Packing lines in food and household-goods plants still stack cases on pallets by hand. Crews tire and layers drift. These plants need a four-axis palletizing robot arm that lifts one case at a time (up to 12 kg with the gripper, 400 x 300 mm), keeps it level and sets it down at any heading. It works two shifts a day beside dusty, sometimes splashed conveyors.

The arm stands on an existing pedestal and runs from the plant's control cabinet, which has a two-channel stop circuit. The gripper needs 6 bar air and 24 V signals. If control fails at full speed, the damage must be limited to something a fitter can replace on site. The cables must be replaceable with the robot bolted down.

The maker is a machine shop that buys its castings. Its boring head ends at 100 mm, and its large milling machine has too little spindle torque for tapping.

| Need | Target or limit |
|---|---|
| Yearly volume | 300 |
| Payload, gripper included | 12 kg |
| Reach, turning axis to gripper axis | 1,435 mm |
| Sweep about the pedestal | at least ±150°, at 160°/s |
| Case heading, anywhere in the sweep | ±180°, turning at 300°/s |
| Gripper face, tilt under load | at most 0.3° |
| Repeatability | ±0.1 mm |
| Mass | at most 200 kg |
| Pedestal top | 400 mm square, four M16 on a 305 mm square; connections may overhang the rear |
| Gripper mount | ISO 9409-1-50-4-M6 |
| Supply | single-phase 230 V, 2.5 kW |
| Protection | IP54 |
| Cost to make, without cabinet | at most €9,000 |

The designer's answer:

**What the cases ask of the arm**

1. **Load cases.** Case and gripper weigh 118 N. I limit their acceleration to 25 m/s² and allow their centre to hang 250 mm under the wrist pivot and 90 mm ahead of it. The wrist's own 5 kg left aside, the levelling system then resists 12 × 25 × 0.25 + 118 × 0.09 = 86 N m. To place a case at ±180° anywhere in a ±150° sweep, the flange must turn ±330°.

**Keeping the case level without a fifth motor**

2. **Two passive parallelograms.** The first alternative is a driven tilt axis. About 3 kg of motor and reducer at the wrist would add 3 × 9.81 × 1.16 = 34 N m at the shoulder and cost another drive. Two rods and a triangular link at the elbow do the job without power, so they win on cost and load.

3. **Lever angles.** The rear lever is 200 mm long and set 27.5° above level. The lower arm runs from 35° back to 90° forward, so the rear parallelogram is equally open at both ends: 200 × sin 27.5° = 92 mm between the axes of rod and arm. The rear rod sees 86 / 0.092 = 0.93 kN. The front lever is 165 mm. With the forearm 20° up its rod stands 59 mm off, and carries 1.45 kN. The M12 rod ends are rated 19 kN, and 16 mm rods suit them.

**Reach and the elbow**

4. **Links.** The shoulder sits 180 mm ahead of the waist axis, both arms are 600 mm long, and the flange is 90 mm beyond the wrist. The elbow opens to 152.3°; at 152° the reach would be 0.6 mm short.

5. **Elbow motor on the elbow axis.** A motor at the shoulder with a crank and drive rod would take 7.3 kg off the elbow, worth 42 N m at the shoulder. It also needs a third loaded linkage. The shoulder drive can carry the motor, so the linkage is dropped.

**Four drives inside 2.5 kW**

6. **Shoulder.** Estimated masses are 20 kg for the lower arm, 10 kg at the elbow, 6 kg for the forearm and 5 kg for the wrist. Stretched out with 12 kg, holding takes (20 × 0.29 + 10 × 0.58 + 6 × 0.83 + 17 × 1.16) × 9.81 = about 360 N m. An 850 W motor on a 105:1 cycloidal reducer gives 412 N m rated (the reducer's limit) and 1,029 N m peak. Nine M10 screws on a 90 mm circle hold about 9 × 45 kN × 0.15 × 0.045 m = 2.7 kN m by friction.

7. **Elbow.** A level forearm needs about 115 N m. A 600 W motor at 108:1 gives 1.9 × 108 × 0.8 = 164 N m.

8. **Waist.** The same 850 W motor drives a 3:1 spur pair and a hollow 32.5:1 reducer: 5.4 × 97.5 × 0.77 = 405 N m. At 3,000 rpm that allows 185°/s; I rate it at 180°/s. A motor on the axis would be 236 mm long under the reducer, in a drum only 178 mm high, and would push the cables outside. The gears stand before the reducer on purpose. Their 0.10 mm of backlash at 67.5 mm radius, divided by 32.5, is 0.065 mm at full reach; after the reducer it would be 2.1 mm.

9. **Flange.** A 200 W motor and a 50:1 strain-wave set give 24 N m. A full-size case has 12 × (0.4² + 0.3²) / 12 = 0.25 kg m², so 24 N m bring it to 375°/s in about 0.07 s, the rotor's own inertia left aside. A crossed roller bearing carries the tilting load.

All four motors have brakes. The shoulder's holds 12 × 105 = 1,260 N m.

**When control fails**

10. **Pins that bend.** Waist, shoulder and elbow end on 20 mm steel pins in polyurethane buffers. If a full-speed overrun is more than the buffer can take, the pin bends instead of the casting, and is then renewed. Each has an M10 thread for drawing it.

11. **No hard stop for the wrist's swing.** Its force would pass through the levelling rods. The controller keeps the forearm between 20° up and 85° down. A limit switch on a cam opens both stop channels 2° later, and the brakes must stop the arm before the front parallelogram lies flat at 41° up, or the forearm meets the flange motor at 103° down. From 220°/s they need up to 15° of the 16° left below. Should shoulder and elbow both run away, the forearm turns at 170 + 220 = 390°/s and needs at least 15 × 390 / 220 = 27°.

**Castings at 300 a year**

12. **Sand castings for the links.** Permanent moulds have too few pieces to pay for them, and weldments would need jigs and stress relief for every link. The base is cast iron. The turntable and lower arm are ductile iron, since they take the shoulder's stop blow, the hardest of the three. Forearm, elbow link and wrist are A356, which keeps mass off the arm; so are the boxes and the cable guard.

13. **Large seats.** Reducer seats over 100 mm are beyond the boring head, so they are circle-milled, gauged and cut again to H7. The large castings are tapped on the drill press.

**Cables through a turning waist**

14. **One harness up the middle.** The 24 mm bundle passes a 40 mm sleeve. It has 0.8 m of free length, so ±170° twists it by 212° a metre. The leads for elbow and wrist run inside the lower arm and loop round the elbow in a conduit; the wrist's bow over its pivot in another. The air tube and tool lead end on the wrist. A 100 x 64 mm hand hole in the drum reaches the lower clips with the robot bolted down.

**Making**

- Sand cast and milled, most of them also tapped: base, turntable, lower arm, forearm, elbow link, wrist body, boxes, cable guard.
- Turned: pins, shafts, spacers, collar, end washer, rods, sleeves, motor adapter and flange-drive pieces. The gears are also hobbed.
- Laser-cut: rod bracket, connector panel, lid and covers.
- Die-cut: gaskets and duct membrane. Etched: encoder board.
- Bought: motors, reducers, bearings, seals, rod ends, buffers, connectors, clips, limit switch, screws.

**Assembly and service**

1. Press the stop pins in. Fit the waist reducer and centre gear under the turntable, set it on the base and screw it from below.
2. Push in the cable sleeve; draw the harness through as the arm grows.
3. Fit the waist motor, shoulder drive and rod bracket, then the lower arm.
4. Fit the forearm with its drive, the stub shaft and the elbow link.
5. Fit the wrist, built on the bench, and the limit switch.
6. Fit both rods. Their right- and left-hand threads level the flange; lock the nuts.
7. Fit the flange motor, boxes and covers. Grease, and set the zeros with gauge pins.

Grease enters by a nipple at each drive and leaves by a plug. The waist's pin is drawn through a covered window in the deck.

**Check against the brief**

| Target | Verdict |
|---|---|
| 12 kg | Met for holding: shoulder 360 of 412 N m, elbow 115 of 164 N m; the moving cycle is to be tested |
| Reach 1,435 mm | Met: 270 + 1,200 × sin 76.15° = 1,435.1 mm, where an elbow that opens to 152° would give 270 + 1,200 × sin 76° = 1,434.4 mm. The 0.75° left beyond that, at 114 mm radius, is 1.5 mm between the buffer and the forearm's as-cast horn, to be checked on each arm |
| Sweep ±150°, 160°/s | Met: ±170°, 180°/s |
| Heading ±180°, 300°/s | Met: flange ±360°, 375°/s |
| Tilt 0.3° | To be tested, at worst with the lower arm back and the forearm 20° up |
| Repeatability ±0.1 mm | To be tested |
| 200 kg | Met: 175 kg |
| Pedestal | Met: 356 mm foot with four 18 mm holes for M16 on a 305 mm square; the hand-hole cover's screws reach 194 mm from the axis, against 200 mm |
| Gripper mount, air and signals | Met: 50 mm circle, M6 threads, 31.5 mm recess, pin hole and 63 mm outside. The flange is turned down to 63 mm over the 6 mm where the gripper seats, since at 75 mm a gripper that centres on the outside would not go on; the rim above stays 75 mm, covers the bearing cap's screws and has the hole for the zero gauge. Air and signals end on the wrist, in a 10 bar fitting and a 30 V socket, so the gripper's own hose and lead must follow the flange's turns |
| 230 V, 2.5 kW | Motor ratings add up to exactly 2,500 W, so with losses all four at full rating would draw too much. The controller must therefore cap the whole cabinet's draw, brakes and gripper included, at 2.5 kW; so far only each output has a limit; the draw with losses, and the time that the cap adds to a cycle, are to be tested |
| IP54 | To be tested |
| Two shifts a day | Not shown: the life of reducers, rod ends and harness must be calculated for the real cycle |
| Overrun damage | Missed for the forearm: a monitor apart from the controller must hold it to 220°/s. For the pins, the castings' strength at 27 kN (waist, elbow) and 46 kN (shoulder) is to be worked out, then tested |
| Cables changed in place | To be tested; the hand hole gives access to the lower clips |
| 300 a year | Served by sand castings and turned parts; the shop's machine hours for 300 sets are still to be added up |
| €9,000 | Not costed; served by passive levelling, sand castings and one motor type for waist and shoulder; all pieces must be priced before release |

I accept these weak spots: a crash can cost a pin, and both conduits are wearing parts. The forearm's limit relies on a switch and brakes and stays open: I must ask the buyer whether the cabinet can have that monitor, and have no answer yet.

design.py (build123d, millimetres) builds the pieces and their assembly, and ends with product, the parts list, where each made piece names the folder of its shop programs. Its other words: bodies: what moves as one, the first standing still; joins: how the copies of a body hold; joints: a tree, each at 0 in the pose drawn; loops: pins that close a linkage; couples: gears, screws, belts and cables; followers: pushed along until they touch; cables: drawn only; order: each copy with the way it comes from, and how far; show: about six seconds of the product at work; stands: false if it is held, hung or bolted down; mounted: what a wall, door or bench holds; yearly: how many are made in a year; spec: the ratings, loads, sizes and flows of such a product; drives: what moves each axis; tools: tool points with their payload; tolerances: datums, sizes and fits that matter, by piece. Part 1 of 5:

FILE: design.py
"""Four-axis palletizing arm, 12 kg at 1,435 mm. The arm points along -x; the motors' side is -y."""
import math
from functools import cache
from typing import NamedTuple

from build123d import *


# ---------------------------------------------------------------- axes and pose
SHOULDER_X, SHOULDER_Z = -180, 467
LOWER_ARM, FOREARM = 600, 600  # between pivots; both rods are as long
ARM_PARTING = 108  # the middle plane of the lower arm's mould
J4_X = -90  # flange axis, from the wrist pivot
LEAN, DROOP = 32, 23  # lower arm back from upright, forearm down from level
REAR_LEVER, REAR_LEVER_ANGLE = 200, 27.5  # short side of the rear parallelogram
FRONT_LEVER, FRONT_LEVER_ANGLE = 165, 139  # short side of the front parallelogram
REAR_ROD_Y, UPPER_ROD_Y = 112, 98
WAIST_LIMIT, FLANGE_LIMIT = 170, 360
LEAN_BACK, LEAN_FORWARD = 35, 90  # as far as the rear rod clears the lower arm, with a stop pin bent
ELBOW_FOLDED, ELBOW_OPEN = 30, 152.3  # between the arms; open, the reach is 1,435
OVERTRAVEL = 0.75  # degrees from a limit to its buffer
FOREARM_UP, FOREARM_DOWN = 20, 85  # from level: the controller's limit on shoulder and elbow together

STOCK, DRAFT = 2.5, 1.2  # on castings
EDGE_BREAK = 0.4  # on every cut edge that a hand meets, before painting: the large pieces by a chamfer mill, the small ones by tumbling
PITCH = {3: 0.5, 4: 0.7, 5: 0.8, 6: 1, 8: 1.25, 10: 1.5, 12: 1.75}
CLEARANCE = {3: 3.4, 4: 4.5, 5: 5.5, 6: 6.6, 8: 9, 10: 11, 12: 13.5}
HEAD = {3: 5.5, 4: 7, 5: 8.5, 6: 10, 8: 13, 10: 16, 12: 18}
UP, DOWN, NEAR, FAR, REAR, FRONT = (0, 0, 1), (0, 0, -1), (0, -1, 0), (0, 1, 0), (1, 0, 0), (-1, 0, 0)
ON, UNDER = (Align.CENTER, Align.CENTER, Align.MIN), (Align.CENTER, Align.CENTER, Align.MAX)


def polar(radius, angle, centre=(0, 0)):
    return centre[0] + radius * math.cos(math.radians(angle)), centre[1] + radius * math.sin(math.radians(angle))


def spaced(count, first=0):
    return [first + 360 * k / count for k in range(count)]


def circle_of(pcd, angles, centre=(0, 0)):
    return [polar(pcd / 2, a, centre) for a in angles]


def corners(across, high, centre=(0, 0)):
    return [(centre[0] + i * across / 2, centre[1] + j * high / 2) for i, j in ((1, 1), (-1, 1), (-1, -1), (1, -1))]


def in_space(spot, out, level):
    """A spot (x, y), (x, z) or (y, z) on the face that looks along out."""
    point = list(spot)
    point.insert([abs(c) for c in out].index(1), level)
    return Vector(point)


def axial(spot, out, level, turn=0):
    """A piece's z along out, with its origin on that spot of a face; turn is about out."""
    return Plane(in_space(spot, out, level), x_dir=REAR if out[0] == 0 else FAR, z_dir=out).location * Rot(0, 0, turn)


# Seats are bored H7; those over 100 are beyond the boring head, and are circle-milled with a spring pass and gauged to H7
class Holes(NamedTuple):
    """Like holes in one face. kind: drilled, tapped, tapped through, reamed, bored, milled, faced, groove or lead-in."""
    kind: str
    d: float
    depth: float
    out: tuple  # the way the face looks
    level: float  # the face's coordinate along that axis
    spots: list = [(0, 0)]
    lead: float = 0  # lead-in chamfer
    pitch: float = 0  # of a fine thread
    frame: Location = Location()  # of a slanted face
    wide: float = 0  # of a ring groove, whose d is its middle

    def way(self):
        return (Rot(*self.frame.orientation) * Pos(*self.out)).position

    def mouths(self, lift=0):
        return [(self.frame * Pos(in_space(s, self.out, self.level))).position + self.way() * lift for s in self.spots]

    def places(self, lift=0):
        return [Plane(p, z_dir=self.way()).location for p in self.mouths(lift)]

    def thread(self):
        """Pitch, tap drill and the depth to drill."""
        pitch = self.pitch or PITCH[self.d]
        return pitch, round(self.d - pitch + 0.001, 1) if self.d != 12 or self.pitch else 10.2, self.depth + 3 * pitch


def faced(d, out, level, spots=((0, 0),), stock=STOCK + 1):
    """A round face, cut down to level."""
    return Holes("faced", d, stock, out, level + stock * sum(out), list(spots))


SHOULDER = (SHOULDER_X, SHOULDER_Z)
ELBOW = polar(LOWER_ARM, 90 - LEAN, SHOULDER)
WRIST = polar(FOREARM, 180 + DROOP, ELBOW)
REAR_PIN, FRONT_PIN = polar(REAR_LEVER, REAR_LEVER_ANGLE), polar(FRONT_LEVER, FRONT_LEVER_ANGLE)
ANCHOR = polar(REAR_LEVER, REAR_LEVER_ANGLE, SHOULDER)


# ---------------------------------------------------------------- bought drives
class Motor(NamedTuple):
    name: str
    grams: int
    frame: float
    notch: float  # the corners are open from here, for the screws
    pilot: float
    pilot_high: float
    pcd: float
    screw: int
    flange: float
    body: float
    cap: float
    shaft: float
    shaft_long: float
    end_screw: int
    key: tuple  # square, length
    seal: tuple  # of the shaft: outside, wide
    plug: tuple  # high, wide, long
    sockets: tuple  # power and encoder: (out, across, along) on the +x side
    outlet: tuple  # the way the leads leave


M130 = Motor("AC servo motor, 130 frame, 230 V 850 W, 5.4 N m, up to 3000 rpm, with 24 V brake 12 N m, shaft oil seal, PTC thermal protector, multi-turn absolute encoder that reports it, and 25 A plugs with cable clamps",
             8400, 130, 44, 110, 5, 145, 8, 12, 192, 44, 22, 45, 6, (6, 32), (40, 5), (16, 24, 30), ((73, -26, 105), (73, 0, 222)), DOWN)
M80 = Motor("AC servo motor, 80 frame, 230 V 600 W, 1.9 N m, up to 5000 rpm, with 24 V brake 3.2 N m, shaft oil seal, PTC thermal protector, multi-turn absolute encoder that reports it, and 15 A plugs",
            3500, 80, 26, 70, 3, 90, 6, 8, 148, 34, 19, 35, 6, (6, 25), (35, 4), (12, 18, 22), ((46, -12, 105), (46, 4, 165)), DOWN)
M60 = Motor("AC servo motor, 60 frame, 230 V 200 W, 0.64 N m, up to 5000 rpm, with 24 V brake 1.5 N m, shaft oil seal, PTC thermal protector, multi-turn absolute encoder that reports it, and 7 A plugs",
            1400, 60, 20.5, 50, 3, 70, 4, 7, 110, 18, 14, 30, 5, (5, 20), (28, 4), (10, 16, 14), ((35, -6, 52), (33, -4, 119)), FAR)


class Reducer(NamedTuple):
    """A two-stage cycloidal reducer: z = 0 is the face that its case seats on, the output looks along +z."""
    name: str
    grams: int
    ratio: float
    flange: float
    pilot: float
    pcd: float
    screw: int
    screws: int
    back: float
    thick: float
    nose: float
    face: float
    output: float
    output_pcd: float
    output_screw: int
    cranks: float  # radius of the crankshafts' circle
    sun: float  # radius of the input gear
    bore: float


RV50 = Reducer("hollow two-stage cycloidal reducer 50C, 32.5 to 1, 490 N m, with main bearings, an O-ring groove in its pilot and a seat for the input's bearing", 13400, 32.5, 222, 182, 204, 10, 8, 10, 24, 51, 55, 150, 120, 12, 48, 29, 62)
RV42 = Reducer("two-stage cycloidal reducer 42N, 105 to 1, 412 N m, with main bearings and an O-ring groove in its pilot", 6300, 105, 159, 134, 147, 6, 16, 12, 24, 48, 52, 118, 90, 10, 31, 10, 36)
RV25 = Reducer("two-stage cycloidal reducer 25N, 108 to 1, 245 N m, with main bearings and an O-ring groove in its pilot", 3800, 108, 133, 112, 123, 5, 16, 10, 22, 46, 50, 96, 74, 8, 26, 9, 32)
CARRIER_ANGLES = [group + step for group in spaced(3, 60) for step in (-24, 0, 24)]  # between the planet gears
PILOT_PLAY, BEARING_GRIP = 0.04, 0.03  # on the diameter: pilots of motors and reducers, seats of outer rings
CORD, GROOVE_DEEP, GROOVE_WIDE = 2, 1.55, 2.7  # O-rings
THIN_CORD, THIN_DEEP, THIN_WIDE = 1.5, 1.15, 2.1  # O-rings under the motors' flat flanges
# Waist and elbow stop on a pin that is pressed deep into the casting; its polyurethane buffer takes 60 J, and beyond 27 kN the pin bends, takes the rest, and is drawn by the thread in its end and renewed.
STOP_D, STOP_SEATED, STOP_FREE, STOP_GRIP, STOP_HEAD, BUFFER_D, BUFFER_LONG = 20, 40, 27, 0.04, 16, 36, 25
# The shoulder has two such pins, shorter and stiffer. Of the 250 J of a full-speed overrun, stretched out with 12 kg and with the rotor, the buffer takes 30 in 3 mm and the pin the rest at 46 kN in 5 mm:
# the arm stands 4.2 degrees past first touch, and the rear rod is still 1 degree clear.
SHOULDER_STOP_R, SHOULDER_STOP_Y, SHOULDER_BUFFER_D, SHOULDER_BUFFER_LONG = 108, 42, 30, 40
ZERO_PIN, ZERO_DEEP = 8, 14  # with every axis at 0, a gauge pin passes a pair of reamed holes across waist, shoulder and elbow
# Each clip's rubber lining closes about 1 mm under its bundle, and so takes the pull and the twist; only the hanger of the waist's loop lets it slide.
CLIP_TAB, TRUNK_CLIP, HANGER, HARNESS_CLIP, FORE_CLIP, LEAD_CLIP = 1.8, 23, 28, 18, 14, 13


def clip_eye(d):
    """The middle of a P-clip's loop, from its screw."""
    return Vector(-d / 2 - (7 if d < 25 else 8), 0, d / 2 + 2.3)


def motor_ring(m):
    return m.pilot + THIN_CORD + (0 if m is M130 else 4)


def motor_groove(m, out, level, spot=(0, 0)):
    """The room of the O-ring under a motor: a step round a long pilot, a closed groove round a short one."""
    if m is M130:
        return Holes("milled", m.pilot + 2 * THIN_WIDE, THIN_DEEP, out, level, [spot])
    return Holes("groove", motor_ring(m), THIN_DEEP, out, level, [spot], wide=THIN_WIDE)


def carrier_ring(r):
    return r.output_pcd - CLEARANCE[r.output_screw] - 9 + CLEARANCE[r.output_screw] % 1


def carrier_groove(r, out, level, spot=(0, 0)):
    return Holes("groove", carrier_ring(r), GROOVE_DEEP, out, level, [spot], wide=GROOVE_WIDE)


# ---------------------------------------------------------------- base
FOOT, FOOT_THICK, FOOT_CORNER, FOOT_RELIEF, FOOT_PAD, ANCHOR_SQUARE = 356, 26, 22, 4, 70, 305
DRUM_R, DRUM_TOP, DRUM_WALL = 170, 178, 14
DECK_UNDER, DECK_TOP, CARRIER_Z, BOSS_Z = 106, 124, 128, 102
DUCT_X, DUCT_Z, DUCT_WIDE, DUCT_HIGH, DUCT_BORE = 180, 63, 120, 114, 64
WAIST_STOP, WAIST_STOP_Z, SLEEVE_SEAT, J1_CARRIER_TURN = (142, 0), 160, 50, 30
BASE_POST, HANGER_POST, EARTH_POST, BASE_POST_Z = (88, -clip_eye(TRUNK_CLIP).X), (-96, 0), (70, 70), 76  # for the harness clip, the loop's hanger and the earth lead
HATCH, HATCH_SIZE, HATCH_RIM, HATCH_Y = (15, 54), (100, 64), 11, 190  # the hand hole by which the harness is changed on the bolted-down robot
HATCH_SCREWS = corners(HATCH_SIZE[0] + 8, HATCH_SIZE[1] + 8, HATCH)
WAIST_ZERO, SUMP_PORT, SUMP_WAY_Z = (0, 182), (0, 39), 112
DUCT_SCREWS = corners(76, 64, (0, DUCT_Z))
MEMBRANE_D, MEMBRANE, FANNED = 78, 3, 2.2  # it shuts the duct, and the leads fan out to a hole each
TRUNK = {  # the leads through the duct: diameter, and radius and angle in the bundle, which is 24.2 across without the base's earth
    "J1": (9, 7.6, 215), "J2": (9, 7.6, 333), "J3": (7, 8.6, 91), "J4": (6.5, 3, 134), "signal": (7, 8.6, 274), "air": (6, 9.1, 163), "tool": (5, 5.3, 38), "switch": (5, 9.6, 129),
    "base": (4, 12.6, 358), "turntable": (4, 10.1, 58), "lower arm": (4, 2.6, 277), "forearm": (4, 10.1, 36), "wrist": (4, 10.1, 13)}
# seats and holes inside and under the base
BASE_FEET = faced(104, DOWN, 0, corners(FOOT - FOOT_PAD, FOOT - FOOT_PAD))
BASE_BOSS = faced(156, DOWN, BOSS_Z)
BASE_SLEEVE_TAPS = Holes("tapped", 5, 12, DOWN, BOSS_Z, circle_of(66, spaced(4, 45)))
BASE_EARTH_TAP = Holes("tapped", 5, 12, DOWN, BASE_POST_Z, [EARTH_POST])
BASE_POST_FACE = faced(30, DOWN, BASE_POST_Z, [BASE_POST, HANGER_POST, EARTH_POST])
BASE_CLIP_TAP = Holes("tapped", 6, 12, DOWN, BASE_POST_Z, [BASE_POST, HANGER_POST])
BASE_SEAT = Holes("bored", RV50.output, 3, UP, CARRIER_Z + 3, lead=0.5)
BASE_RING_GROOVE = carrier_groove(RV50, UP, CARRIER_Z)
BASE_BORE = Holes("bored", SLEEVE_SEAT, CARRIER_Z - BOSS_Z, UP, CARRIER_Z)
BASE_BORE_LEAD = Holes("lead-in", SLEEVE_SEAT, 1, DOWN, BOSS_Z, lead=1)
BASE_CARRIER_HOLES = Holes("drilled", CLEARANCE[12], CARRIER_Z - BOSS_Z, UP, CARRIER_Z, circle_of(RV50.output_pcd, [a - J1_CARRIER_TURN for a in CARRIER_ANGLES]))
BASE_DRAINS = Holes("drilled", CLEARANCE[6], DECK_TOP - DECK_UNDER, UP, DECK_TOP, circle_of(230, spaced(8, 22.5)))
BASE_ANCHOR_FACES = Holes("milled", 32, 1.5, UP, FOOT_THICK, corners(ANCHOR_SQUARE, ANCHOR_SQUARE))
BASE_ANCHORS = Holes("milled", 18, FOOT_THICK, UP, FOOT_THICK, BASE_ANCHOR_FACES.spots)  # for M16
BASE_DOWELS = Holes("reamed", 10, FOOT_THICK, UP, FOOT_THICK, [(120, -ANCHOR_SQUARE / 2), (-120, ANCHOR_SQUARE / 2)], lead=EDGE_BREAK)
BASE_DUCT_FACE = faced(190, REAR, DUCT_X, [(0, DUCT_Z)], 6)
BASE_MEMBRANE_SEAT = Holes("milled", MEMBRANE_D + 1, 0.8 * MEMBRANE, REAR, DUCT_X, [(0, DUCT_Z)])  # the duct squeezes it by a fifth
BASE_WINDOW = Holes("milled", DUCT_BORE, 30, REAR, DUCT_X - BASE_MEMBRANE_SEAT.depth, [(0, DUCT_Z)], lead=1)
BASE_DUCT_TAPS = Holes("tapped", 6, 14, REAR, DUCT_X, DUCT_SCREWS)
BASE_STOP_FACE = Holes("milled", 30, DRUM_TOP - WAIST_STOP_Z, UP, DRUM_TOP, [WAIST_STOP])
BASE_STOP_SEAT = Holes("bored", STOP_D, STOP_SEATED, UP, WAIST_STOP_Z, [WAIST_STOP], lead=1)
BASE_STOP_HOLE = Holes("drilled", CLEARANCE[12], WAIST_STOP_Z - DECK_UNDER + 3, UP, WAIST_STOP_Z, [WAIST_STOP])  # it drains the seat
BASE_ZERO_HOLE = Holes("reamed", ZERO_PIN, ZERO_DEEP, UP, DRUM_TOP - 2, [WAIST_ZERO])
BASE_HATCH_FACE = faced(280, FAR, HATCH_Y, [HATCH], 6)
BASE_HATCH_TAPS = Holes("tapped", 4, 10, FAR, HATCH_Y, HATCH_SCREWS)
# The waist's grease enters on the deck, sinks through the reducer into a sump under its carrier, and leaves by a plug over the hand hole
BASE_SUMP = Holes("milled", 90, 3, UP, CARRIER_Z)
BASE_SUMP_PORT = Holes("drilled", 7.8, CARRIER_Z - SUMP_WAY_Z, UP, CARRIER_Z, [SUMP_PORT])
BASE_PLUG_ROOM = Holes("milled", 28, 30, FAR, HATCH_Y, [(SUMP_PORT[0], SUMP_WAY_Z)])
BASE_PLUG_TAP = Holes("tapped", 14, 14, FAR, HATCH_Y - BASE_PLUG_ROOM.depth, BASE_PLUG_ROOM.spots, pitch=1.5)
BASE_SUMP_WAY = Holes("drilled", 12.5, BASE_PLUG_TAP.level - SUMP_PORT[1] + 6, FAR, BASE_PLUG_TAP.level, BASE_PLUG_ROOM.spots)

# ---------------------------------------------------------------- connector box
BOX_FRONT, BOX_REAR, BOX_WIDE, BOX_HIGH, BOX_Z, BOX_WALL, DUCT_END = 278, 358, 200, 160, 83, 5, 8
GASKET, GASKET_FREE, SPACER_RING_D, PANEL = 2, 3, 7, 4  # closed-cell foam, squeezed by a third down to a steel ring at each screw
PANEL_SCREWS = corners(BOX_WIDE - 18, BOX_HIGH - 18, (0, BOX_Z)) + [(0, BOX_Z + s * (BOX_HIGH / 2 - 9)) for s in (1, -1)]
# faces and holes of the connector box
BOX_END_FACE = faced(180, FRONT, DUCT_X, [(0, DUCT_Z)])
BOX_WINDOW = Holes("milled", DUCT_BORE, DUCT_END + 1, FRONT, DUCT_X, [(0, DUCT_Z)])
BOX_END_HOLES = Holes("drilled", CLEARANCE[6], DUCT_END + 1, FRONT, DUCT_X, DUCT_SCREWS)
BOX_END_SPOTS = Holes("drilled", 13, 1, REAR, DUCT_X + DUCT_END + 1, DUCT_SCREWS)
BOX_RIM = faced(270, REAR, BOX_REAR, [(0, BOX_Z)])
BOX_TAPS = Holes("tapped", 4, 10, REAR, BOX_REAR, PANEL_SCREWS)
SOCKET_WINDOW, SOCKET_HOLES, SOCKET_FLANGE = (35, 65), (32, 83), (43, 93)  # heavy-duty connector, size 10B
POWER_SOCKET, SIGNAL_SOCKET, AIR_INLET = (-20, BOX_Z), (35, BOX_Z), (70, DUCT_Z)
PANEL_X = BOX_REAR + GASKET + PANEL
PANEL_TAPS = Holes("tapped through", 4, PANEL, REAR, PANEL_X, [p for s in (POWER_SOCKET, SIGNAL_SOCKET) for p in corners(*SOCKET_HOLES, s)])
EARTH_BAR, EARTH_BAR_SIZE, EARTH_WAYS = (-70, BOX_Z), (10, 124, 12), [10 * k - 45 for k in range(10)]
EARTH_BAR_HOLES = Holes("drilled", CLEARANCE[4], EARTH_BAR_SIZE[2], UP, EARTH_BAR_SIZE[2], [(0, s * (EARTH_BAR_SIZE[1] / 2 - 6)) for s in (1, -1)])
PANEL_BAR_TAPS = Holes("tapped through", 4, PANEL, REAR, PANEL_X, [(EARTH_BAR[0], EARTH_BAR[1] + z) for _, z in EARTH_BAR_HOLES.spots])
PANEL_AIR_TAP = Holes("tapped through", 12, PANEL, REAR, PANEL_X, [AIR_INLET], pitch=1)

# ---------------------------------------------------------------- turntable and waist drive
TABLE_R, TABLE_UNDER, TABLE_TOP, TABLE_BAND, TABLE_CEILING, SKIRT_WALL, SEAT_RING_R = 171, 183, 248, 226, 224, 8, 121
UPRIGHT_NEAR, UPRIGHT_FAR, UPRIGHT_R, UPRIGHT_REAR, UPRIGHT_WALL = -63, 36, 104, -64, 11
UPRIGHT_KNEE, UPRIGHT_CHIN, LEDGE_Z = (-258, 283), (-203, 217), 384
WINDOW_Y, WINDOW_Z = (-45, 13), (311, 405)
FACET_WIDE, FACET_DEEP = 48, 11  # the upright's near face falls away to its front
EYE, EYE_R, EYE_HOLE, EYE_Y = (-93, 574), 28, 34, (-2, 26)  # the lifting eye: with the lower arm upright and the elbow folded, it lies over the centre of mass
RIM_LUG_Y, RIM_LUG_WIDE, RIM_LUG_Z = 194, 32, (186, 220)
RECESS_R, RING_R, RING_Y, BRACKET_Y, BRACKET_THICK = 97, 100, 52, 72, 12
J2_MOTOR_Y, J2_SEAT_Y = -22, 5
MODULE, PINION_TEETH, GEAR_TEETH, BACKLASH, J1_MOTOR_ANGLE = 1.5, 30, 90, 0.05, 40
J1_MOTOR = polar(MODULE * (PINION_TEETH + GEAR_TEETH) / 2, J1_MOTOR_ANGLE)
GEAR_Z, GEAR_WIDE, GEAR_HUB, GEAR_BORE, GEAR_PCD, GEAR_SPIGOT = 203, 18, 60, 48, 80, 56
# The centre gear runs on two like bearings, one in the reducer's carrier and one in the turntable; a wave spring over the upper one holds both down with 150 N.
GEAR_BEARING, SPRING_HIGH, SPRING_PRESSED = (GEAR_HUB, 78, 10), 2, 0.2
DECK_CUT_X, DECK_STOCK, BOX_PAD_X = -24, 5.5, 176  # the deck is milled flat behind this x
SLEEVE_D, SLEEVE_BORE, SLEEVE_FLANGE, SLEEVE_FLANGE_THICK = 45, 40, 78, 6
LUG_REAR, LUG_FRONT, LUG_R, LUG_TOP, LUG_Y = -34, 56, 116, 122, 54  # the lower arm's stop lug; its front face is a radius of the shoulder, so many degrees before the arm
LUG_GAP = SHOULDER_BUFFER_D / 2 - (ARM_PARTING - SHOULDER_STOP_Y - SHOULDER_BUFFER_LONG) * math.tan(math.radians(DRAFT))  # from a pin's axis to the drafted lug, as they touch
SHOULDER_STOP_ANGLES = (90 - LEAN_BACK - OVERTRAVEL - math.degrees(math.asin((LUG_REAR + LUG_GAP) / SHOULDER_STOP_R)),
                        90 + LEAN_FORWARD + OVERTRAVEL + LUG_FRONT + math.degrees(math.asin(LUG_GAP / SHOULDER_STOP_R)))
SHOULDER_STOPS, STOP_BOSS_D = circle_of(2 * SHOULDER_STOP_R, SHOULDER_STOP_ANGLES, SHOULDER), 38
# With the waist 40 degrees to the left, a covered window in the deck lies over its stop pin, which is seen and drawn through it.
STOP_WINDOW_ANGLE, STOP_COVER = -40, (48, 72)
STOP_WINDOW = polar(WAIST_STOP[0], STOP_WINDOW_ANGLE)
WAIST_CLIP_Z, STANDOFF = 272, 50  # the clip on the waist's axis, which ends the twisted length
SHOULDER_ZERO_R = 91
BRACKET_SCREWS = circle_of(198, (-12, 5, 22), SHOULDER)
BRACKET_DOWELS = circle_of(212, (-3.5, 13.5), SHOULDER)
GUARD_SCREWS = [(-2, -118), (28, -118)]
ENCODER_BOX_SCREWS = corners(44, 28, (0, 220))
# seats and holes for the drives of waist and shoulder
TABLE_FACE = faced(2 * TABLE_R + 12, DOWN, TABLE_UNDER, stock=7)
TABLE_PILOT = Holes("bored", RV50.pilot, TABLE_CEILING - TABLE_UNDER, DOWN, TABLE_UNDER, lead=1)
TABLE_BEARING_SEAT = Holes("bored", GEAR_BEARING[1], 0.5 + GEAR_BEARING[2] + SPRING_HIGH, DOWN, TABLE_CEILING, lead=1)  # H7: the outer ring slides in it under the spring
TABLE_SEAL_SEAT = Holes("bored", 62, TABLE_TOP - TABLE_CEILING + 5, DOWN, TABLE_CEILING)
TABLE_CASE_TAPS = Holes("tapped", 10, 20, DOWN, TABLE_UNDER, circle_of(RV50.pcd, spaced(RV50.screws, J1_MOTOR_ANGLE + 22.5)))
TABLE_ZERO_HOLE = Holes("reamed", ZERO_PIN, 38, DOWN, TABLE_UNDER, [WAIST_ZERO])
TABLE_SEAL_LEAD = Holes("lead-in", 62, 0.8, DOWN, TABLE_CEILING + TABLE_BEARING_SEAT.depth, lead=0.8)
TABLE_DECK_TAPS = Holes("tapped", 5, 12, UP, TABLE_TOP, [(-14, 124), (-4, -92)])  # for the harness clip and the earth lead
TABLE_VENTS = Holes("drilled", 6.8, TABLE_TOP - TABLE_BAND, DOWN, TABLE_BAND, [(-33, s * 130) for s in (1, -1)])
TABLE_MOTOR_GROOVE = motor_groove(M130, UP, TABLE_TOP, J1_MOTOR)
TABLE_MOTOR_PILOT = Holes("bored", M130.pilot, 6 - THIN_DEEP, UP, TABLE_TOP - THIN_DEEP, [J1_MOTOR], lead=0.3)
TABLE_STOP_WINDOW = Holes("milled", BUFFER_D + 4, TABLE_TOP - TABLE_BAND + 6, UP, TABLE_TOP, [STOP_WINDOW], lead=0.5)
TABLE_COVER_TAPS = Holes("tapped", 4, 10, UP, TABLE_TOP, circle_of(STOP_COVER[1] - 14, spaced(2, STOP_WINDOW_ANGLE + 90), STOP_WINDOW))
TABLE_PINION_ROOM = Holes("milled", 52, 46, UP, TABLE_TOP - 6, [J1_MOTOR])
TABLE_MOTOR_TAPS = Holes("tapped", 8, 15, UP, TABLE_TOP, circle_of(M130.pcd, spaced(4, J1_MOTOR_ANGLE + 45), J1_MOTOR))
TABLE_GUARD_TAPS = Holes("tapped", 8, 15, UP, TABLE_TOP, GUARD_SCREWS)
TABLE_GREASE_TAPS = Holes("tapped through", 6, TABLE_TOP - TABLE_CEILING, UP, TABLE_TOP, [(14, -83), (-14, 83)])  # the inlet, and a plug that lets the air out at the first filling
TABLE_BOX_FACE = faced(130, REAR, BOX_PAD_X, [(0, 216)])
TABLE_BOX_TAPS = Holes("tapped through", 5, 20, REAR, BOX_PAD_X, ENCODER_BOX_SCREWS[2:])
TABLE_BOX_TOP_TAPS = Holes("tapped", 5, 12, REAR, BOX_PAD_X, ENCODER_BOX_SCREWS[:2])
TABLE_J2_MOTOR_FACE = faced(186, NEAR, J2_MOTOR_Y, [SHOULDER])
TABLE_J2_GROOVE = motor_groove(M130, NEAR, J2_MOTOR_Y, SHOULDER)
TABLE_J2_PILOT_LEAD = Holes("lead-in", M130.pilot, 0.3, NEAR, J2_MOTOR_Y + THIN_DEEP, [SHOULDER], lead=0.3)
TABLE_J2_MOTOR_TAPS = Holes("tapped", 8, 15, NEAR, J2_MOTOR_Y, circle_of(M130.pcd, spaced(4, 45), SHOULDER))
TABLE_CLIP_TAP = Holes("tapped", 6, 8, NEAR, J2_MOTOR_Y, [polar(82, 90, SHOULDER)])
TABLE_J2_ROOM = Holes("milled", RV42.flange + 5, BRACKET_Y + STOCK + 1 - J2_SEAT_Y, FAR, BRACKET_Y + STOCK + 1, [SHOULDER])
TABLE_STOP_FACES = Holes("milled", SHOULDER_BUFFER_D + 2, RING_Y - SHOULDER_STOP_Y, FAR, RING_Y, SHOULDER_STOPS)
TABLE_STOP_SEATS = Holes("bored", STOP_D, STOP_SEATED, FAR, SHOULDER_STOP_Y, SHOULDER_STOPS, lead=1)
TABLE_J2_PILOT = Holes("bored", RV42.pilot, RV42.back + 0.5, FAR, J2_SEAT_Y, [SHOULDER], lead=1)
TABLE_J2_GREASE_ROOM = Holes("milled", 122, 8, FAR, J2_SEAT_Y - TABLE_J2_PILOT.depth, [SHOULDER])
TABLE_J2_MOTOR_PILOT = Holes("bored", M130.pilot, M130.pilot_high + 1.5, FAR, J2_MOTOR_Y + M130.pilot_high + 1.5, [SHOULDER])
TABLE_J2_CASE_TAPS = Holes("tapped", 6, 14, FAR, J2_SEAT_Y, circle_of(RV42.pcd, spaced(RV42.screws, 180 / RV42.screws), SHOULDER))
TABLE_J2_ZERO_HOLE = Holes("reamed", ZERO_PIN, ZERO_DEEP, FAR, RING_Y, [polar(SHOULDER_ZERO_R, 90, SHOULDER)])
TABLE_BRACKET_FACE = faced(102, FAR, BRACKET_Y, [BRACKET_SCREWS[1]])
TABLE_BRACKET_TAPS = Holes("tapped", 8, 17, FAR, BRACKET_Y, BRACKET_SCREWS)
TABLE_BRACKET_DOWELS = Holes("reamed", 6, 11, FAR, BRACKET_Y, BRACKET_DOWELS)
TABLE_J2_GREASE_TAPS = Holes("tapped", 6, 10, REAR, UPRIGHT_REAR, [(-12, SHOULDER_Z)])
TABLE_J2_GREASE_WAYS = Holes("drilled", 5, 58, REAR, UPRIGHT_REAR, TABLE_J2_GREASE_TAPS.spots)
TABLE_WALL_TAP = Holes("tapped through", 5, UPRIGHT_WALL, REAR, UPRIGHT_REAR - 0.5, [(-30, 352)])  # for the clip of the shoulder's leads
TABLE_STANDOFF_TAP = Holes("tapped through", 6, UPRIGHT_WALL, REAR, UPRIGHT_REAR - 0.3, [(clip_eye(TRUNK_CLIP).X, WAIST_CLIP_Z)])
STANDOFF_TAP = Holes("tapped", 6, 14, UP, STANDOFF)
NOSE_X = -203  # the lug for the cam of a cell's zone switch
TABLE_NOSE_TAPS = Holes("tapped", 5, 10, FRONT, NOSE_X, [(0, 196), (0, 211)])

GUARD_Y, GUARD_X, GUARD_HIGH, GUARD_WALL, GUARD_FOOT, GUARD_OPEN_Y = -141, (-36, 42), 101, 9, 12, -66
GUARD_FRONT = UPRIGHT_REAR - 5
GUARD_BOSSES, GUARD_BOSS_D = corners(37, 57, (1, TABLE_TOP + 50)), 20
# fastening of guard and rod bracket
GUARD_SPOTS = Holes("drilled", 15, 1.5, UP, TABLE_TOP + GUARD_FOOT + 1.5, GUARD_SCREWS)
GUARD_HOLES = Holes("drilled", CLEARANCE[8], GUARD_FOOT + 1, DOWN, TABLE_TOP, GUARD_SCREWS)
GUARD_FACE = faced(170, DOWN, TABLE_TOP, [(-10, -103)], 5)

BRACKET_HOLES = Holes("drilled", CLEARANCE[8], BRACKET_THICK, FAR, BRACKET_Y + BRACKET_THICK, BRACKET_SCREWS, lead=4.6)
BRACKET_DOWEL_HOLES = Holes("reamed", 6, BRACKET_THICK, FAR, BRACKET_Y + BRACKET_THICK, BRACKET_DOWELS)
BRACKET_PIN_HOLE = Holes("reamed", 12, BRACKET_THICK, FAR, BRACKET_Y + BRACKET_THICK, [ANCHOR])

# ---------------------------------------------------------------- encoder box and its board
CASE_REAR, CASE_WIDE, CASE_HIGH, CASE_Z, CASE_WALL, CASE_END, LID = 247, 112, 86, 233, 4, 7, 2
BOARD_X, BOARD_WIDE, BOARD_HIGH, BOARD_Z, BOARD_THICK = 194, 84, 50, 224, 1.6
BOARD_SCREWS = corners(BOARD_WIDE - 9, BOARD_HIGH - 9, (0, BOARD_Z))
LID_SCREWS = corners(CASE_WIDE - 14, CASE_HIGH - 14, (0, CASE_Z))
GLAND_Y, GLAND_Z = (-36, -18, 0, 18, 36), 260  # signal trunk, then the encoders of J4, J3, J2 and J1
# faces and holes of the encoder box
CASE_END_FACE = faced(150, FRONT, BOX_PAD_X, [(0, CASE_Z)])
CASE_END_HOLES = Holes("drilled", CLEARANCE[5], CASE_END, FRONT, BOX_PAD_X, ENCODER_BOX_SCREWS)
CASE_GLAND_TAPS = Holes("tapped through", 12, CASE_END, FRONT, BOX_PAD_X, [(y, GLAND_Z) for y in GLAND_Y], pitch=1.5)
CASE_RIM = faced(150, REAR, CASE_REAR, [(0, CASE_Z)])
CASE_LID_TAPS = Holes("tapped", 4, 10, REAR, CASE_REAR, LID_SCREWS)
CASE_BOARD_TAPS = Holes("tapped", 3, 8, REAR, BOARD_X, BOARD_SCREWS)

# ---------------------------------------------------------------- lower arm: z runs from the shoulder to the elbow
ARM_NEAR, ARM_FAR, ARM_WALL = 90, 136, 8
ARM_ROOT_R, ARM_NECK, ARM_NECK_U, ARM_TIP_R, ARM_STEP_R, ARM_STEP = 73, 53, 520, 66, 152, 3
ARM_WINDOWS, ARM_WINDOW = (226, 400), (60, 86, 18)
ARM_REAR = 66
ARM_RIB_U, ARM_RIB_Y = 460, 72
ROD_RELIEF = [(ARM_REAR, 130), (57, 170), (57, 202), (62, 250)]  # the rear edge clears the rear rod while a shoulder pin bends
ARM_WEB_Y, ARM_POCKET_R = 75, 58
J3_MOTOR_Y, J3_SEAT_Y = -12, 44
J2_FACE_Y, J3_FACE_Y = J2_SEAT_Y + RV42.face, J3_SEAT_Y + RV25.face
ARM_BOSS_Y = J2_SEAT_Y + RV42.nose + 1  # it runs 1 clear of the reducer's case and seal
SKIRT_Y, ELBOW_WEB_Y, STUB_Y, STUB_FLANGE, STUB_PCD = 74, 110, 124, 120, 104
ELBOW_STOP, ELBOW_STOP_Y, ELBOW_ZERO, ELBOW_ZERO_Y = (-8, 486), 72, (-24, 520), 48
TIP = (0, LOWER_ARM)
COVER = 1.5
ARM_COVER_SCREWS = [(s * 39, u) for u in (172, 313, 452) for s in (1, -1)]
HUB_COVER_SCREWS = circle_of(131, spaced(4, 45))
# seats and holes for the reducers, the stub shaft and the covers
ARM_ROOT_FACE = faced(150, NEAR, ARM_BOSS_Y)
ARM_ROOT_SEAT = Holes("bored", RV42.output, J2_FACE_Y - ARM_BOSS_Y, NEAR, ARM_BOSS_Y, lead=0.5)
ARM_ROOT_HOLES = Holes("drilled", CLEARANCE[10], ARM_WEB_Y - J2_FACE_Y + STOCK, NEAR, J2_FACE_Y, circle_of(RV42.output_pcd, [a - 90 for a in CARRIER_ANGLES]))
ARM_SKIRT_BORE = Holes("milled", RV25.pilot + 4, J3_FACE_Y - 3 - SKIRT_Y, NEAR, SKIRT_Y, [TIP])
ARM_TIP_SEAT = Holes("bored", RV25.output, 3, NEAR, J3_FACE_Y - 3, [TIP], lead=0.5)
ARM_TIP_HOLES = Holes("drilled", CLEARANCE[8], ELBOW_WEB_Y - J3_FACE_Y + STOCK, NEAR, J3_FACE_Y, circle_of(RV25.output_pcd, [90 + a for a in CARRIER_ANGLES], TIP))
ARM_RING_GROOVES = [carrier_groove(RV42, NEAR, J2_FACE_Y), carrier_groove(RV25, NEAR, J3_FACE_Y, TIP)]
ARM_STOP_FACE = faced(46, NEAR, ELBOW_STOP_Y, [ELBOW_STOP])
ARM_STOP_SEAT = Holes("bored", STOP_D, STOP_SEATED, NEAR, ELBOW_STOP_Y, [ELBOW_STOP], lead=1)
ARM_STOP_HOLE = Holes("drilled", CLEARANCE[10], ARM_FAR - ELBOW_STOP_Y - STOP_SEATED + 1, FAR, ARM_FAR, [ELBOW_STOP], lead=EDGE_BREAK)  # to drive a bent pin out
ARM_ZERO_HOLES = [Holes("reamed", ZERO_PIN, 2 * ZERO_DEEP, NEAR, y, [spot], lead=EDGE_BREAK) for y, spot in ((LUG_Y, polar(SHOULDER_ZERO_R, 90 + LEAN)), (ELBOW_ZERO_Y, ELBOW_ZERO))]
ARM_ZERO_WAYS = [Holes("drilled", CLEARANCE[8], ARM_FAR - hole.level - hole.depth, FAR, ARM_FAR, hole.spots, lead=EDGE_BREAK) for hole in ARM_ZERO_HOLES]
ARM_CABLE_HOLES = Holes("milled", 28, ARM_WALL + 1, NEAR, ARM_NEAR, [(29, 505)], lead=1)
ARM_HARNESS_TAP = Holes("tapped", 5, 11, NEAR, ARM_RIB_Y, [(34, ARM_RIB_U)])  # for the clip that starts the elbow's loop
ARM_ROOT_WEB = faced(110, FAR, ARM_WEB_Y)
ARM_TIP_FACE = faced(140, FAR, ARM_FAR, [TIP])
ARM_STUB_SEAT = Holes("bored", STUB_FLANGE, ARM_FAR - STUB_Y, FAR, ARM_FAR, [TIP], lead=0.5)
ARM_TIP_WEB = Holes("milled", 91, STUB_Y - ELBOW_WEB_Y, FAR, STUB_Y, [TIP])
ARM_STUB_TAPS = Holes("tapped", 6, 14, FAR, STUB_Y, circle_of(STUB_PCD, spaced(6), TIP))
ARM_HUB_COVER_TAPS = Holes("tapped", 4, 10, FAR, ARM_FAR, HUB_COVER_SCREWS)
ARM_COVER_TAPS = Holes("tapped through", 4, ARM_WALL, FAR, ARM_FAR, ARM_COVER_SCREWS)
ARM_EARTH_TAP = Holes("tapped", 5, 11, FAR, ARM_WEB_Y, [(28, 0)])
# grease enters at each motor, passes the reducer, and leaves through the middle of its carrier and these ways
ARM_GREASE_PORTS = [Holes("drilled", 5, 12.5, NEAR, J2_FACE_Y, [(0, -14)]), Holes("drilled", 5, 11.5, NEAR, J3_FACE_Y, [(0, LOWER_ARM + 12.5)])]
ARM_GREASE_TAPS = [Holes("tapped", 6, 12, DOWN, 1 - ARM_ROOT_R, [(0, 66)]), Holes("tapped", 6, 12, UP, LOWER_ARM + ARM_TIP_R, [(0, 102)])]
ARM_GREASE_WAYS = [tap._replace(kind="drilled", d=5, depth=abs(tap.level - port.spots[0][1]) + 1) for tap, port in zip(ARM_GREASE_TAPS, ARM_GREASE_PORTS)]


def lug_front(y, u):
    """A place on the drafted front of the stop lug."""
    return axial((y, u), FRONT, LUG_TOE[0] + (ARM_PARTING - y) * math.tan(math.radians(DRAFT))) * Rot(0, -DRAFT, 0)


LUG_TOE = polar(LUG_R, 90 + LUG_FRONT)
ARM_HOSE_TAP = Holes("tapped", 8, 14, UP, 0, lead=1, frame=lug_front(96, 89))  # for the tool's hoses

# ---------------------------------------------------------------- forearm: -x runs from the elbow to the wrist
HUB_R, HUB_NEAR, HUB_RECESS_R, FORE_LUG_X, TIP_R, TIP_Y = 71, -38, 63, 72, 26, 28
BEAM_Y, BEAM_HIGH, FRAME_Y, FRAME_HIGH = 16, (53, 26), 30, (33, 13)  # half sizes, at the elbow and at the wrist
POCKETS, POCKET_RIM, POCKET_FLOORS = ((-90, -236), (-254, -398), (-412, -552)), 9, (4, 4, 14)
CHANNEL, CHANNEL_FLOOR, CHANNEL_COVER = (-126, -455), 6, (-190, -400)  # the cable way on the far side
NOSE = (-FOREARM, 0)
HUB_FLAT = 70  # for the vice
WRIST_SHOULDER_Y = 8  # half the rib between the wrist bearings
HORN_R, HORN_Y = 128, 43  # the two horns that meet the elbow's buffer


def frame_high(x):
    return FRAME_HIGH[0] + (FRAME_HIGH[0] - FRAME_HIGH[1]) * x / FOREARM


def beam_high(x):
    return BEAM_HIGH[0] + (BEAM_HIGH[0] - BEAM_HIGH[1]) * x / FOREARM


def on_forearm(spot, opening):
    """Where a spot of the lower arm lies, with that angle between the arms."""
    return polar(math.dist(spot, TIP), math.degrees(math.atan2(spot[0], LOWER_ARM - spot[1])) + 180 + opening)


ELBOW_DRAWN = 90 - LEAN - DROOP
CHANNEL_SCREWS = [(x, s * (frame_high(x) - 4.5)) for x in (-200, -295, -390) for s in (1, -1)]
# seats and holes for the elbow's drive and the wrist's bearings
FORE_MOTOR_FACE = faced(120, NEAR, J3_MOTOR_Y)
FORE_PILOT_LEAD = Holes("lead-in", M80.pilot, 0.5, NEAR, J3_MOTOR_Y, lead=0.5)
FORE_MOTOR_GROOVE = motor_groove(M80, NEAR, J3_MOTOR_Y)
FORE_MOTOR_TAPS = Holes("tapped", 6, 14, NEAR, J3_MOTOR_Y, circle_of(M80.pcd, spaced(4, 45)))
FORE_CLIP_TAPS = Holes("tapped", 5, 9, NEAR, -FRAME_Y, [(-79, 18), (-79, -18), (-245, 17), (-245, -17), (-405, 6), (-405, -6)], lead=EDGE_BREAK)
FORE_NEAR_FACE = faced(58, NEAR, -TIP_Y, [NOSE], 6)
FORE_NEAR_SEAT = Holes("bored", 35 - BEARING_GRIP, TIP_Y - WRIST_SHOULDER_Y, NEAR, -TIP_Y, [NOSE], lead=0.5)
FORE_HUB_FACE = faced(220, FAR, J3_SEAT_Y)
FORE_PILOT = Holes("bored", RV25.pilot, RV25.back + 1.5, FAR, J3_SEAT_Y, lead=1)
FORE_MOTOR_PILOT = Holes("bored", M80.pilot, 22, FAR, J3_MOTOR_Y + 22)
FORE_CASE_TAPS = Holes("tapped", 5, 15, FAR, J3_SEAT_Y, circle_of(RV25.pcd, spaced(RV25.screws, 180 / RV25.screws)))
FORE_FAR_FACE = faced(58, FAR, TIP_Y, [NOSE], 6)
FORE_FAR_SEAT = Holes("bored", 35 - BEARING_GRIP, TIP_Y - WRIST_SHOULDER_Y, FAR, TIP_Y, [NOSE], lead=0.5)
FORE_TIP_BORE = Holes("bored", 30, 2 * WRIST_SHOULDER_Y, FAR, WRIST_SHOULDER_Y, [NOSE])
FORE_COVER_TAPS = Holes("tapped", 3, 8, FAR, FRAME_Y, CHANNEL_SCREWS)
FORE_TOP_TAPS = [Holes("tapped", 6, 9, UP, round(beam_high(x) + 0.3, 1), [(x, 0)], lead=1.5) for x in (-95, -210, -305, -512)]  # for the tool's hoses
FORE_GREASE_TAPS = Holes("tapped", 6, 10, REAR, FORE_LUG_X, [(18, 22)])
FORE_GREASE_WAYS = Holes("drilled", 5, 33, REAR, FORE_LUG_X, FORE_GREASE_TAPS.spots)
FORE_HARNESS_TAP = Holes("tapped", 5, 11, FAR, J3_SEAT_Y, [(38, 65)])  # for the clip that ends the elbow's loop
FORE_LEAD_TAPS = Holes("tapped", 5, 11, FAR, FRAME_Y, [(-463, -8), (-112, 21)])  # for the clip of the wrist's leads, and the earth lead
FORE_ZERO_HOLE = Holes("reamed", ZERO_PIN, ZERO_DEEP, FAR, HORN_Y, [on_forearm(ELBOW_ZERO, ELBOW_DRAWN)], lead=EDGE_BREAK)

# ---------------------------------------------------------------- elbow link, rods and pins
LINK_NEAR, LINK_FAR, LINK_BAR, LINK_HUB_R, LINK_HUB_Y, LINK_BOSS_R, LINK_SAG = 140, 152, 25, 33, (138, 189), 16, (35, 84)
LINK_BEARING_Y, LINK_BEARING_WIDE, LINK_RIB = 144, 15, 4
LINK_SPINE_WIDE, LINK_SPINE_HIGH = 10, 22  # a rib behind each bar: the rods pull beside the frame's plane, and its bending would tilt the flange
BALL_WIDE, ROD_END_LONG, ROD_D, ROD_THREAD, ROD_ENGAGED = 16, 50, 16, 32, 18
PIN_D, PIN_HEAD_THICK, PIN_THREAD, SPACER_D, WASHER_THICK = 12, 5, 20, 18, 2.5
LONG_BOSS, SHORT_BOSS = 20, BRACKET_THICK
LONG_SPACER, SHORT_SPACER = LINK_NEAR - UPPER_ROD_Y - BALL_WIDE / 2, REAR_ROD_Y - BALL_WIDE / 2 - BRACKET_Y - BRACKET_THICK
LINK_REAR_Y = REAR_ROD_Y + BALL_WIDE / 2 + SHORT_SPACER
LINK_RIB_Y = LINK_BEARING_Y + LINK_BEARING_WIDE
# faces and seats of the elbow link
LINK_NEAR_FACES = [faced(72, NEAR, LINK_HUB_Y[0]), faced(36, NEAR, LINK_NEAR, [FRONT_PIN]), faced(36, NEAR, LINK_REAR_Y, [REAR_PIN])]
LINK_FAR_FACES = [faced(72, FAR, LINK_HUB_Y[1]), faced(36, FAR, LINK_NEAR + LONG_BOSS, [FRONT_PIN]), faced(36, FAR, LINK_REAR_Y + SHORT_BOSS, [REAR_PIN])]
LINK_NEAR_SEAT = Holes("bored", 47 - BEARING_GRIP, LINK_RIB_Y - LINK_HUB_Y[0], NEAR, LINK_HUB_Y[0], lead=0.5)
LINK_FAR_SEAT = Holes("bored", 47 - BEARING_GRIP, LINK_HUB_Y[1] - LINK_RIB_Y - LINK_RIB, FAR, LINK_HUB_Y[1], lead=0.5)
LINK_BORE = Holes("bored", 42, LINK_RIB, FAR, LINK_RIB_Y + LINK_RIB)
LINK_PIN_HOLES = [Holes("reamed", PIN_D, LONG_BOSS, NEAR, LINK_NEAR, [FRONT_PIN]), Holes("reamed", PIN_D, SHORT_BOSS, NEAR, LINK_REAR_Y, [REAR_PIN])]

# ---------------------------------------------------------------- wrist: the origin is its pivot
TRAY_FRONT, TRAY_REAR, TRAY_NEAR, TRAY_FAR, TRAY_TOP, TRAY_UNDER, TRAY_OPENING = -142, -38, -48, 60, 20, -15, 66
FORK_GAP, FORK_NEAR, FORK_FAR, FORK_R = 31, -57, 57, 25.5
LEVER_Y = UPPER_ROD_Y - BALL_WIDE / 2 - LONG_SPACER
WRIST_SHAFT_D, WRIST_SLEEVE_D, WRIST_BEARING_WIDE, WRIST_CAP_THICK = 15, 22, 11.75, 6
J4 = (J4_X, 0)
J4_MOTOR_Z, J4_HOUSING_Z, J4_COLLAR_Z, J4_SPLINE_Z, J4_BEARING_Z, J4_CAP_Z, FLANGE_TOP, FLANGE_Z = 4, -25, -36, -27, -52, -66.5, -70.5, -82
J4_COLLAR, J4_BARREL, J4_PCD, ADAPTER_BOSS = 94, 75, 86, 78
SPLINE_D, SPLINE_THICK, SPLINE_PCD, CUP_Z, CUP_BOSS, CUP_PCD = 70, 7.5, 62, -48.3, 4.3, 24  # strain wave set, size 20
J4_BEARING, J4_NECK, J4_SEAL = (35, 60, 10), 42, 52
RING_NIP, CAP_CORD = 0.15, 1.5  # hub and cap end so far short, and so clamp the bearing's rings; an O-ring shuts the cap's gap
TOOL_SOCKET, TOOL_SOCKET_SCREWS = (-102, 42), [(0, 17), (0, -17)]
# No hard stop ends the wrist's swing, since its force would pass through the levelling rods. A limit switch on the forearm rides on a cam milled on the fork's far eye,
# and opens the stop circuit 2 degrees past the controller's limit. From the forearm's top speed, 220 degrees a second for shoulder and elbow together, with 12 kg (59 J), the brakes end the move within 15 more:
# before the front parallelogram lies flat at 41 up, and before the forearm meets the flange's motor at 103 down.
CAM_R, CAM_FLANK, CAM_CORNER, CAM_SLOPE = 30, 22.5, 10, 30  # lobes, each flank from the pivot, its root radius, and its slope under the roller at the controller's limit
SWITCH, ROLLER_D, PLUNGER_OUT, PLUNGER_TRAVEL = (50, 30, 16), 12, 14.5, [-0.5, 5.5]  # between the lobes the plunger is 0.5 in
SWITCH_X = NOSE[0] + FORK_R + ROLLER_D / 2 + PLUNGER_OUT
SWITCH_HOLES = Holes("drilled", CLEARANCE[4], SWITCH[2], UP, SWITCH[2], [(8, 10), (8, -10)])
FORE_SWITCH_FACE = faced(64, FAR, TIP_Y, [(SWITCH_X + SWITCH[0] / 2, 0)])

FORE_SWITCH_TAPS = Holes("tapped", 4, 11, FAR, TIP_Y, [(SWITCH_X + x, z) for x, z in SWITCH_HOLES.spots])
J4_SPLIT_Z = J4_BEARING_Z - 8.5  # the bearing stands out of the housing and centres the cap
J4_SCREWS = circle_of(J4_PCD, spaced(8, 22.5))
# seats and holes of the wrist, its drive and the turned pieces
WRIST_UNDERSIDE = faced(J4_COLLAR + 4, DOWN, TRAY_UNDER, [J4])
WRIST_ADAPTER_SEAT = Holes("bored", ADAPTER_BOSS, J4_MOTOR_Z + 1 - TRAY_UNDER, DOWN, TRAY_UNDER, [J4], lead=0.5)
WRIST_TAPS = Holes("tapped", 4, 11, DOWN, TRAY_UNDER, [(J4_X + x, y) for x, y in J4_SCREWS])
WRIST_CAP_FACE = faced(56, NEAR, FORK_NEAR, stock=6)
WRIST_SHAFT_HOLE = Holes("reamed", WRIST_SHAFT_D, -FORK_NEAR - FORK_GAP, NEAR, FORK_NEAR, lead=0.5)
WRIST_HEAD_FACE = faced(32, NEAR, LEVER_Y - LONG_BOSS, [FRONT_PIN], 22)
WRIST_SLEEVE_HOLE = Holes("reamed", WRIST_SLEEVE_D, TRAY_FAR - FORK_GAP, FAR, TRAY_FAR)
WRIST_NUT_FACE = faced(32, FAR, FORK_FAR, stock=4)
WRIST_LEVER_FACE = faced(24, FAR, LEVER_Y, [FRONT_PIN], 4)
WRIST_PIN_HOLE = Holes("reamed", PIN_D, LONG_BOSS, FAR, LEVER_Y, [FRONT_PIN])
# The fittings of the gripper's air seal on a ring under their hexagon, so both ports have a spot face
AIR_X, AIR_Y, AIR_Z, AIR_FACE, AIR_ELBOW = -120, 49, 2, 2, (21, 13)  # the elbow's reach, and its tube over the seat
WRIST_AIR_IN_FACE = Holes("milled", 18, AIR_FACE, FAR, TRAY_FAR, [(AIR_X, AIR_Z)])
WRIST_AIR_OUT_FACE = Holes("milled", 14, AIR_FACE, DOWN, TRAY_UNDER, [(AIR_X, AIR_Y)])
WRIST_AIR_IN = Holes("tapped", 5, 6, FAR, TRAY_FAR - AIR_FACE, WRIST_AIR_IN_FACE.spots)
WRIST_AIR_OUT = Holes("tapped", 5, 8, DOWN, TRAY_UNDER + AIR_FACE, WRIST_AIR_OUT_FACE.spots)
WRIST_AIR_WAYS = [port._replace(kind="drilled", d=4.2, depth=abs(port.level - meet) + 3) for port, meet in ((WRIST_AIR_IN, AIR_Y), (WRIST_AIR_OUT, AIR_Z))]
WRIST_HARNESS_TAPS = Holes("tapped", 5, 11, FAR, TRAY_FAR, [(-58, -clip_eye(LEAD_CLIP).X), (-101, -9)])  # for the clip and the earth lead
WRIST_SOCKET_FACE = faced(48, FAR, FORK_FAR, [TOOL_SOCKET], 4)
WRIST_SOCKET_TAPS = Holes("tapped", 4, 10, FAR, FORK_FAR, [(TOOL_SOCKET[0] + x, TOOL_SOCKET[1]) for _, x in TOOL_SOCKET_SCREWS])
WRIST_DRAIN = Holes("drilled", 4.2, TRAY_FAR - TRAY_OPENING / 2 + 2, FAR, TRAY_FAR, [(J4_X, J4_MOTOR_Z + 2)])  # lets water out of the motor's well
ADAPTER_HOLES = Holes("drilled", CLEARANCE[4], TRAY_UNDER - J4_HOUSING_Z, UP, TRAY_UNDER, J4_SCREWS)
ADAPTER_GROOVE = motor_groove(M60, UP, J4_MOTOR_Z)
ADAPTER_TAPS = Holes("tapped", 4, 11, UP, J4_MOTOR_Z, circle_of(M60.pcd, spaced(4, 45)))
HOUSING_HOLES = Holes("drilled", CLEARANCE[4], J4_HOUSING_Z - J4_COLLAR_Z, UP, J4_HOUSING_Z, J4_SCREWS)
HOUSING_SPLINE_TAPS = Holes("tapped", 3, 6.5, UP, J4_SPLINE_Z, circle_of(SPLINE_PCD, spaced(12, 15)))
HOUSING_CAP_TAPS = Holes("tapped", 3, 8, DOWN, J4_SPLIT_Z, circle_of(69, spaced(8, 22.5)))
HOUSING_GREASE_TAPS = [Holes("tapped through", 6, 12, out, J4_BARREL / 2, [(0, -45)]) for out in (FAR, REAR)]  # in and out
HOUSING_ZERO_HOLE, FLANGE_ZERO_HOLE = (Holes("reamed", 3, 4.5, REAR, J4_BARREL / 2, [(0, z)]) for z in (-54, -73.25))  # a two-pin gauge enters both with the flange at 0
CAP_HOLES = Holes("drilled", CLEARANCE[3], J4_SPLIT_Z - J4_CAP_Z, DOWN, J4_CAP_Z, HOUSING_CAP_TAPS.spots)
HUB_HOLES = Holes("drilled", CLEARANCE[5], CUP_Z - J4_BEARING_Z + J4_BEARING[2], UP, CUP_Z, circle_of(CUP_PCD, spaced(8)))
FLANGE_CUP_TAPS = Holes("tapped", 5, 9, UP, J4_BEARING_Z - J4_BEARING[2], HUB_HOLES.spots)
FLANGE_TOOL_TAPS = Holes("tapped through", 6, FLANGE_TOP - FLANGE_Z, DOWN, FLANGE_Z, circle_of(50, spaced(4, 45)), lead=EDGE_BREAK)  # ISO 9409-1-50-4-M6
FLANGE_PIN_HOLE = Holes("reamed", 6, 8, DOWN, FLANGE_Z, [(25, 0)], lead=EDGE_BREAK)  # ISO 9409-1-50-4-M6
FLANGE_RECESS, FLANGE_RECESS_DEEP = 31.5, 6  # ISO 9409-1-50-4-M6
FLANGE_SEAT_D, FLANGE_SEAT_HIGH = 63, 6  # ISO 9409-1-50-4-M6 where the gripper seats; the rim above covers the bearing cap's screws
GEAR_HOLES = Holes("drilled", CLEARANCE[5], GEAR_WIDE, UP, GEAR_WIDE, circle_of(GEAR_PCD, spaced(6)))
GEAR_COUNTERBORES = Holes("drilled", 10, 6, UP, GEAR_WIDE, GEAR_HOLES.spots)
STUB_HOLES = Holes("drilled", CLEARANCE[6], ARM_FAR - STUB_Y, UP, ARM_FAR - STUB_Y, circle_of(STUB_PCD, spaced(6)))
STUB_COUNTERBORES = Holes("drilled", 11, 6.5, UP, ARM_FAR - STUB_Y, STUB_HOLES.spots)
SLEEVE_HOLES = Holes("drilled", CLEARANCE[5], SLEEVE_FLANGE_THICK, DOWN, -SLEEVE_FLANGE_THICK, BASE_SLEEVE_TAPS.spots)


# ---------------------------------------------------------------- features
def machine(*features):
    """Cuts holes, bores and faces into the part that is being built."""
    cutters = []
    for holes in features:
        r = holes.d / 2
        profile = [(0, 0), *([(r + holes.lead, 0), (r, -holes.lead)] if holes.lead else [(r, 0)]), (r, -holes.depth)]
        if holes.kind == "tapped":
            _, core, drilled = holes.thread()
            profile += [(core / 2, -holes.depth), (core / 2, -drilled)]
        profile = corners(holes.wide, holes.depth, (r, -holes.depth / 2)) if holes.kind == "groove" else list(dict.fromkeys([*profile, (0, profile[-1][1])]))
        cutter = Solid.revolve(Face(Wire.make_polygon([(x, 0, z) for x, z in profile])), 360, Axis.Z)
        cutters += [cutter.moved(place) for place in holes.places()]
    add(cutters, mode=Mode.SUBTRACT)


def drafted(sketch, out, start, end, edge=0, draft=DRAFT, mode=Mode.ADD):
    """Draws a sketch along an axis from start to end; it narrows by the draft, and its far edge is rounded."""
    plane = {0: Plane.YZ.offset(start), 1: Plane.XZ.offset(-start), 2: Plane.XY.offset(start)}[[abs(c) for c in out].index(1)]
    solids, way = [], (0, 0, abs(end - start))
    for face in sketch.faces():
        face = face if face.normal_at().Z > 0 else -face
        solid = Solid.extrude_taper(face, way, draft) if draft else Solid.extrude(face, way)
        if edge:
            solid = solid.fillet(edge, max(solid.faces(), key=lambda f: abs(f.center().Z)).edges())
        solids.append(plane * (solid if solid.center().Z * sum(plane.z_dir) * (end - start) > 0 else solid.mirror(Plane.XY)))
    if mode != Mode.PRIVATE:
        add(solids, mode=mode)
    return solids[0]


def blend(radius, *points):
    """Fillets the edge that runs nearest to each point."""
    fillet([min(edges(), key=lambda edge: edge.distance_to(point)) for point in points], radius)


def rounded(points, radius):
    """A polygon with rounded corners; radius is one number, or one for each corner."""
    with BuildSketch(mode=Mode.PRIVATE) as sketch:
        with BuildLine():
            Polyline(*points, close=True)
        make_face()
        for point, r in zip(points, radius if isinstance(radius, tuple) else [radius] * len(points)):
            if r:
                fillet(sketch.vertices().sort_by_distance((*point, 0))[0], r)
    return sketch.sketch_local


def pad(wide, high, radius, centre=(0, 0)):
    return rounded(corners(wide, high, centre), radius)


def discs(radius, *centres):
    with BuildSketch(mode=Mode.PRIVATE) as sketch:
        with Locations(*(centres or [(0, 0)])):
            Circle(radius)
    return sketch.sketch_local


def turned(profile, mode=Mode.ADD):
    """Revolves a profile of (radius, z) about z; a third number is a chamfer on that corner."""
    with BuildSketch(mode=Mode.PRIVATE) as sketch:
        with BuildLine():
            Polyline(*chamfered(profile), close=True)
        make_face()
    revolve(Plane.XZ * sketch.sketch_local, axis=Axis.Z, mode=mode)


def chamfered(profile):
    points = []
    for before, corner, after in zip([profile[-1], *profile], profile, [*profile[1:], profile[0]]):
        if len(corner) == 2:
            points.append(corner)
            continue
        for other in (before, after):
            share = corner[2] / math.dist(corner[:2], other[:2])
            points.append(tuple(c + (o - c) * share for c, o in zip(corner[:2], other[:2])))
    return list(dict.fromkeys(points))


def tube(bore, outside, low, high, mode=Mode.ADD):
    turned([(bore / 2, low), (outside / 2, low), (outside / 2, high), (bore / 2, high)], mode)
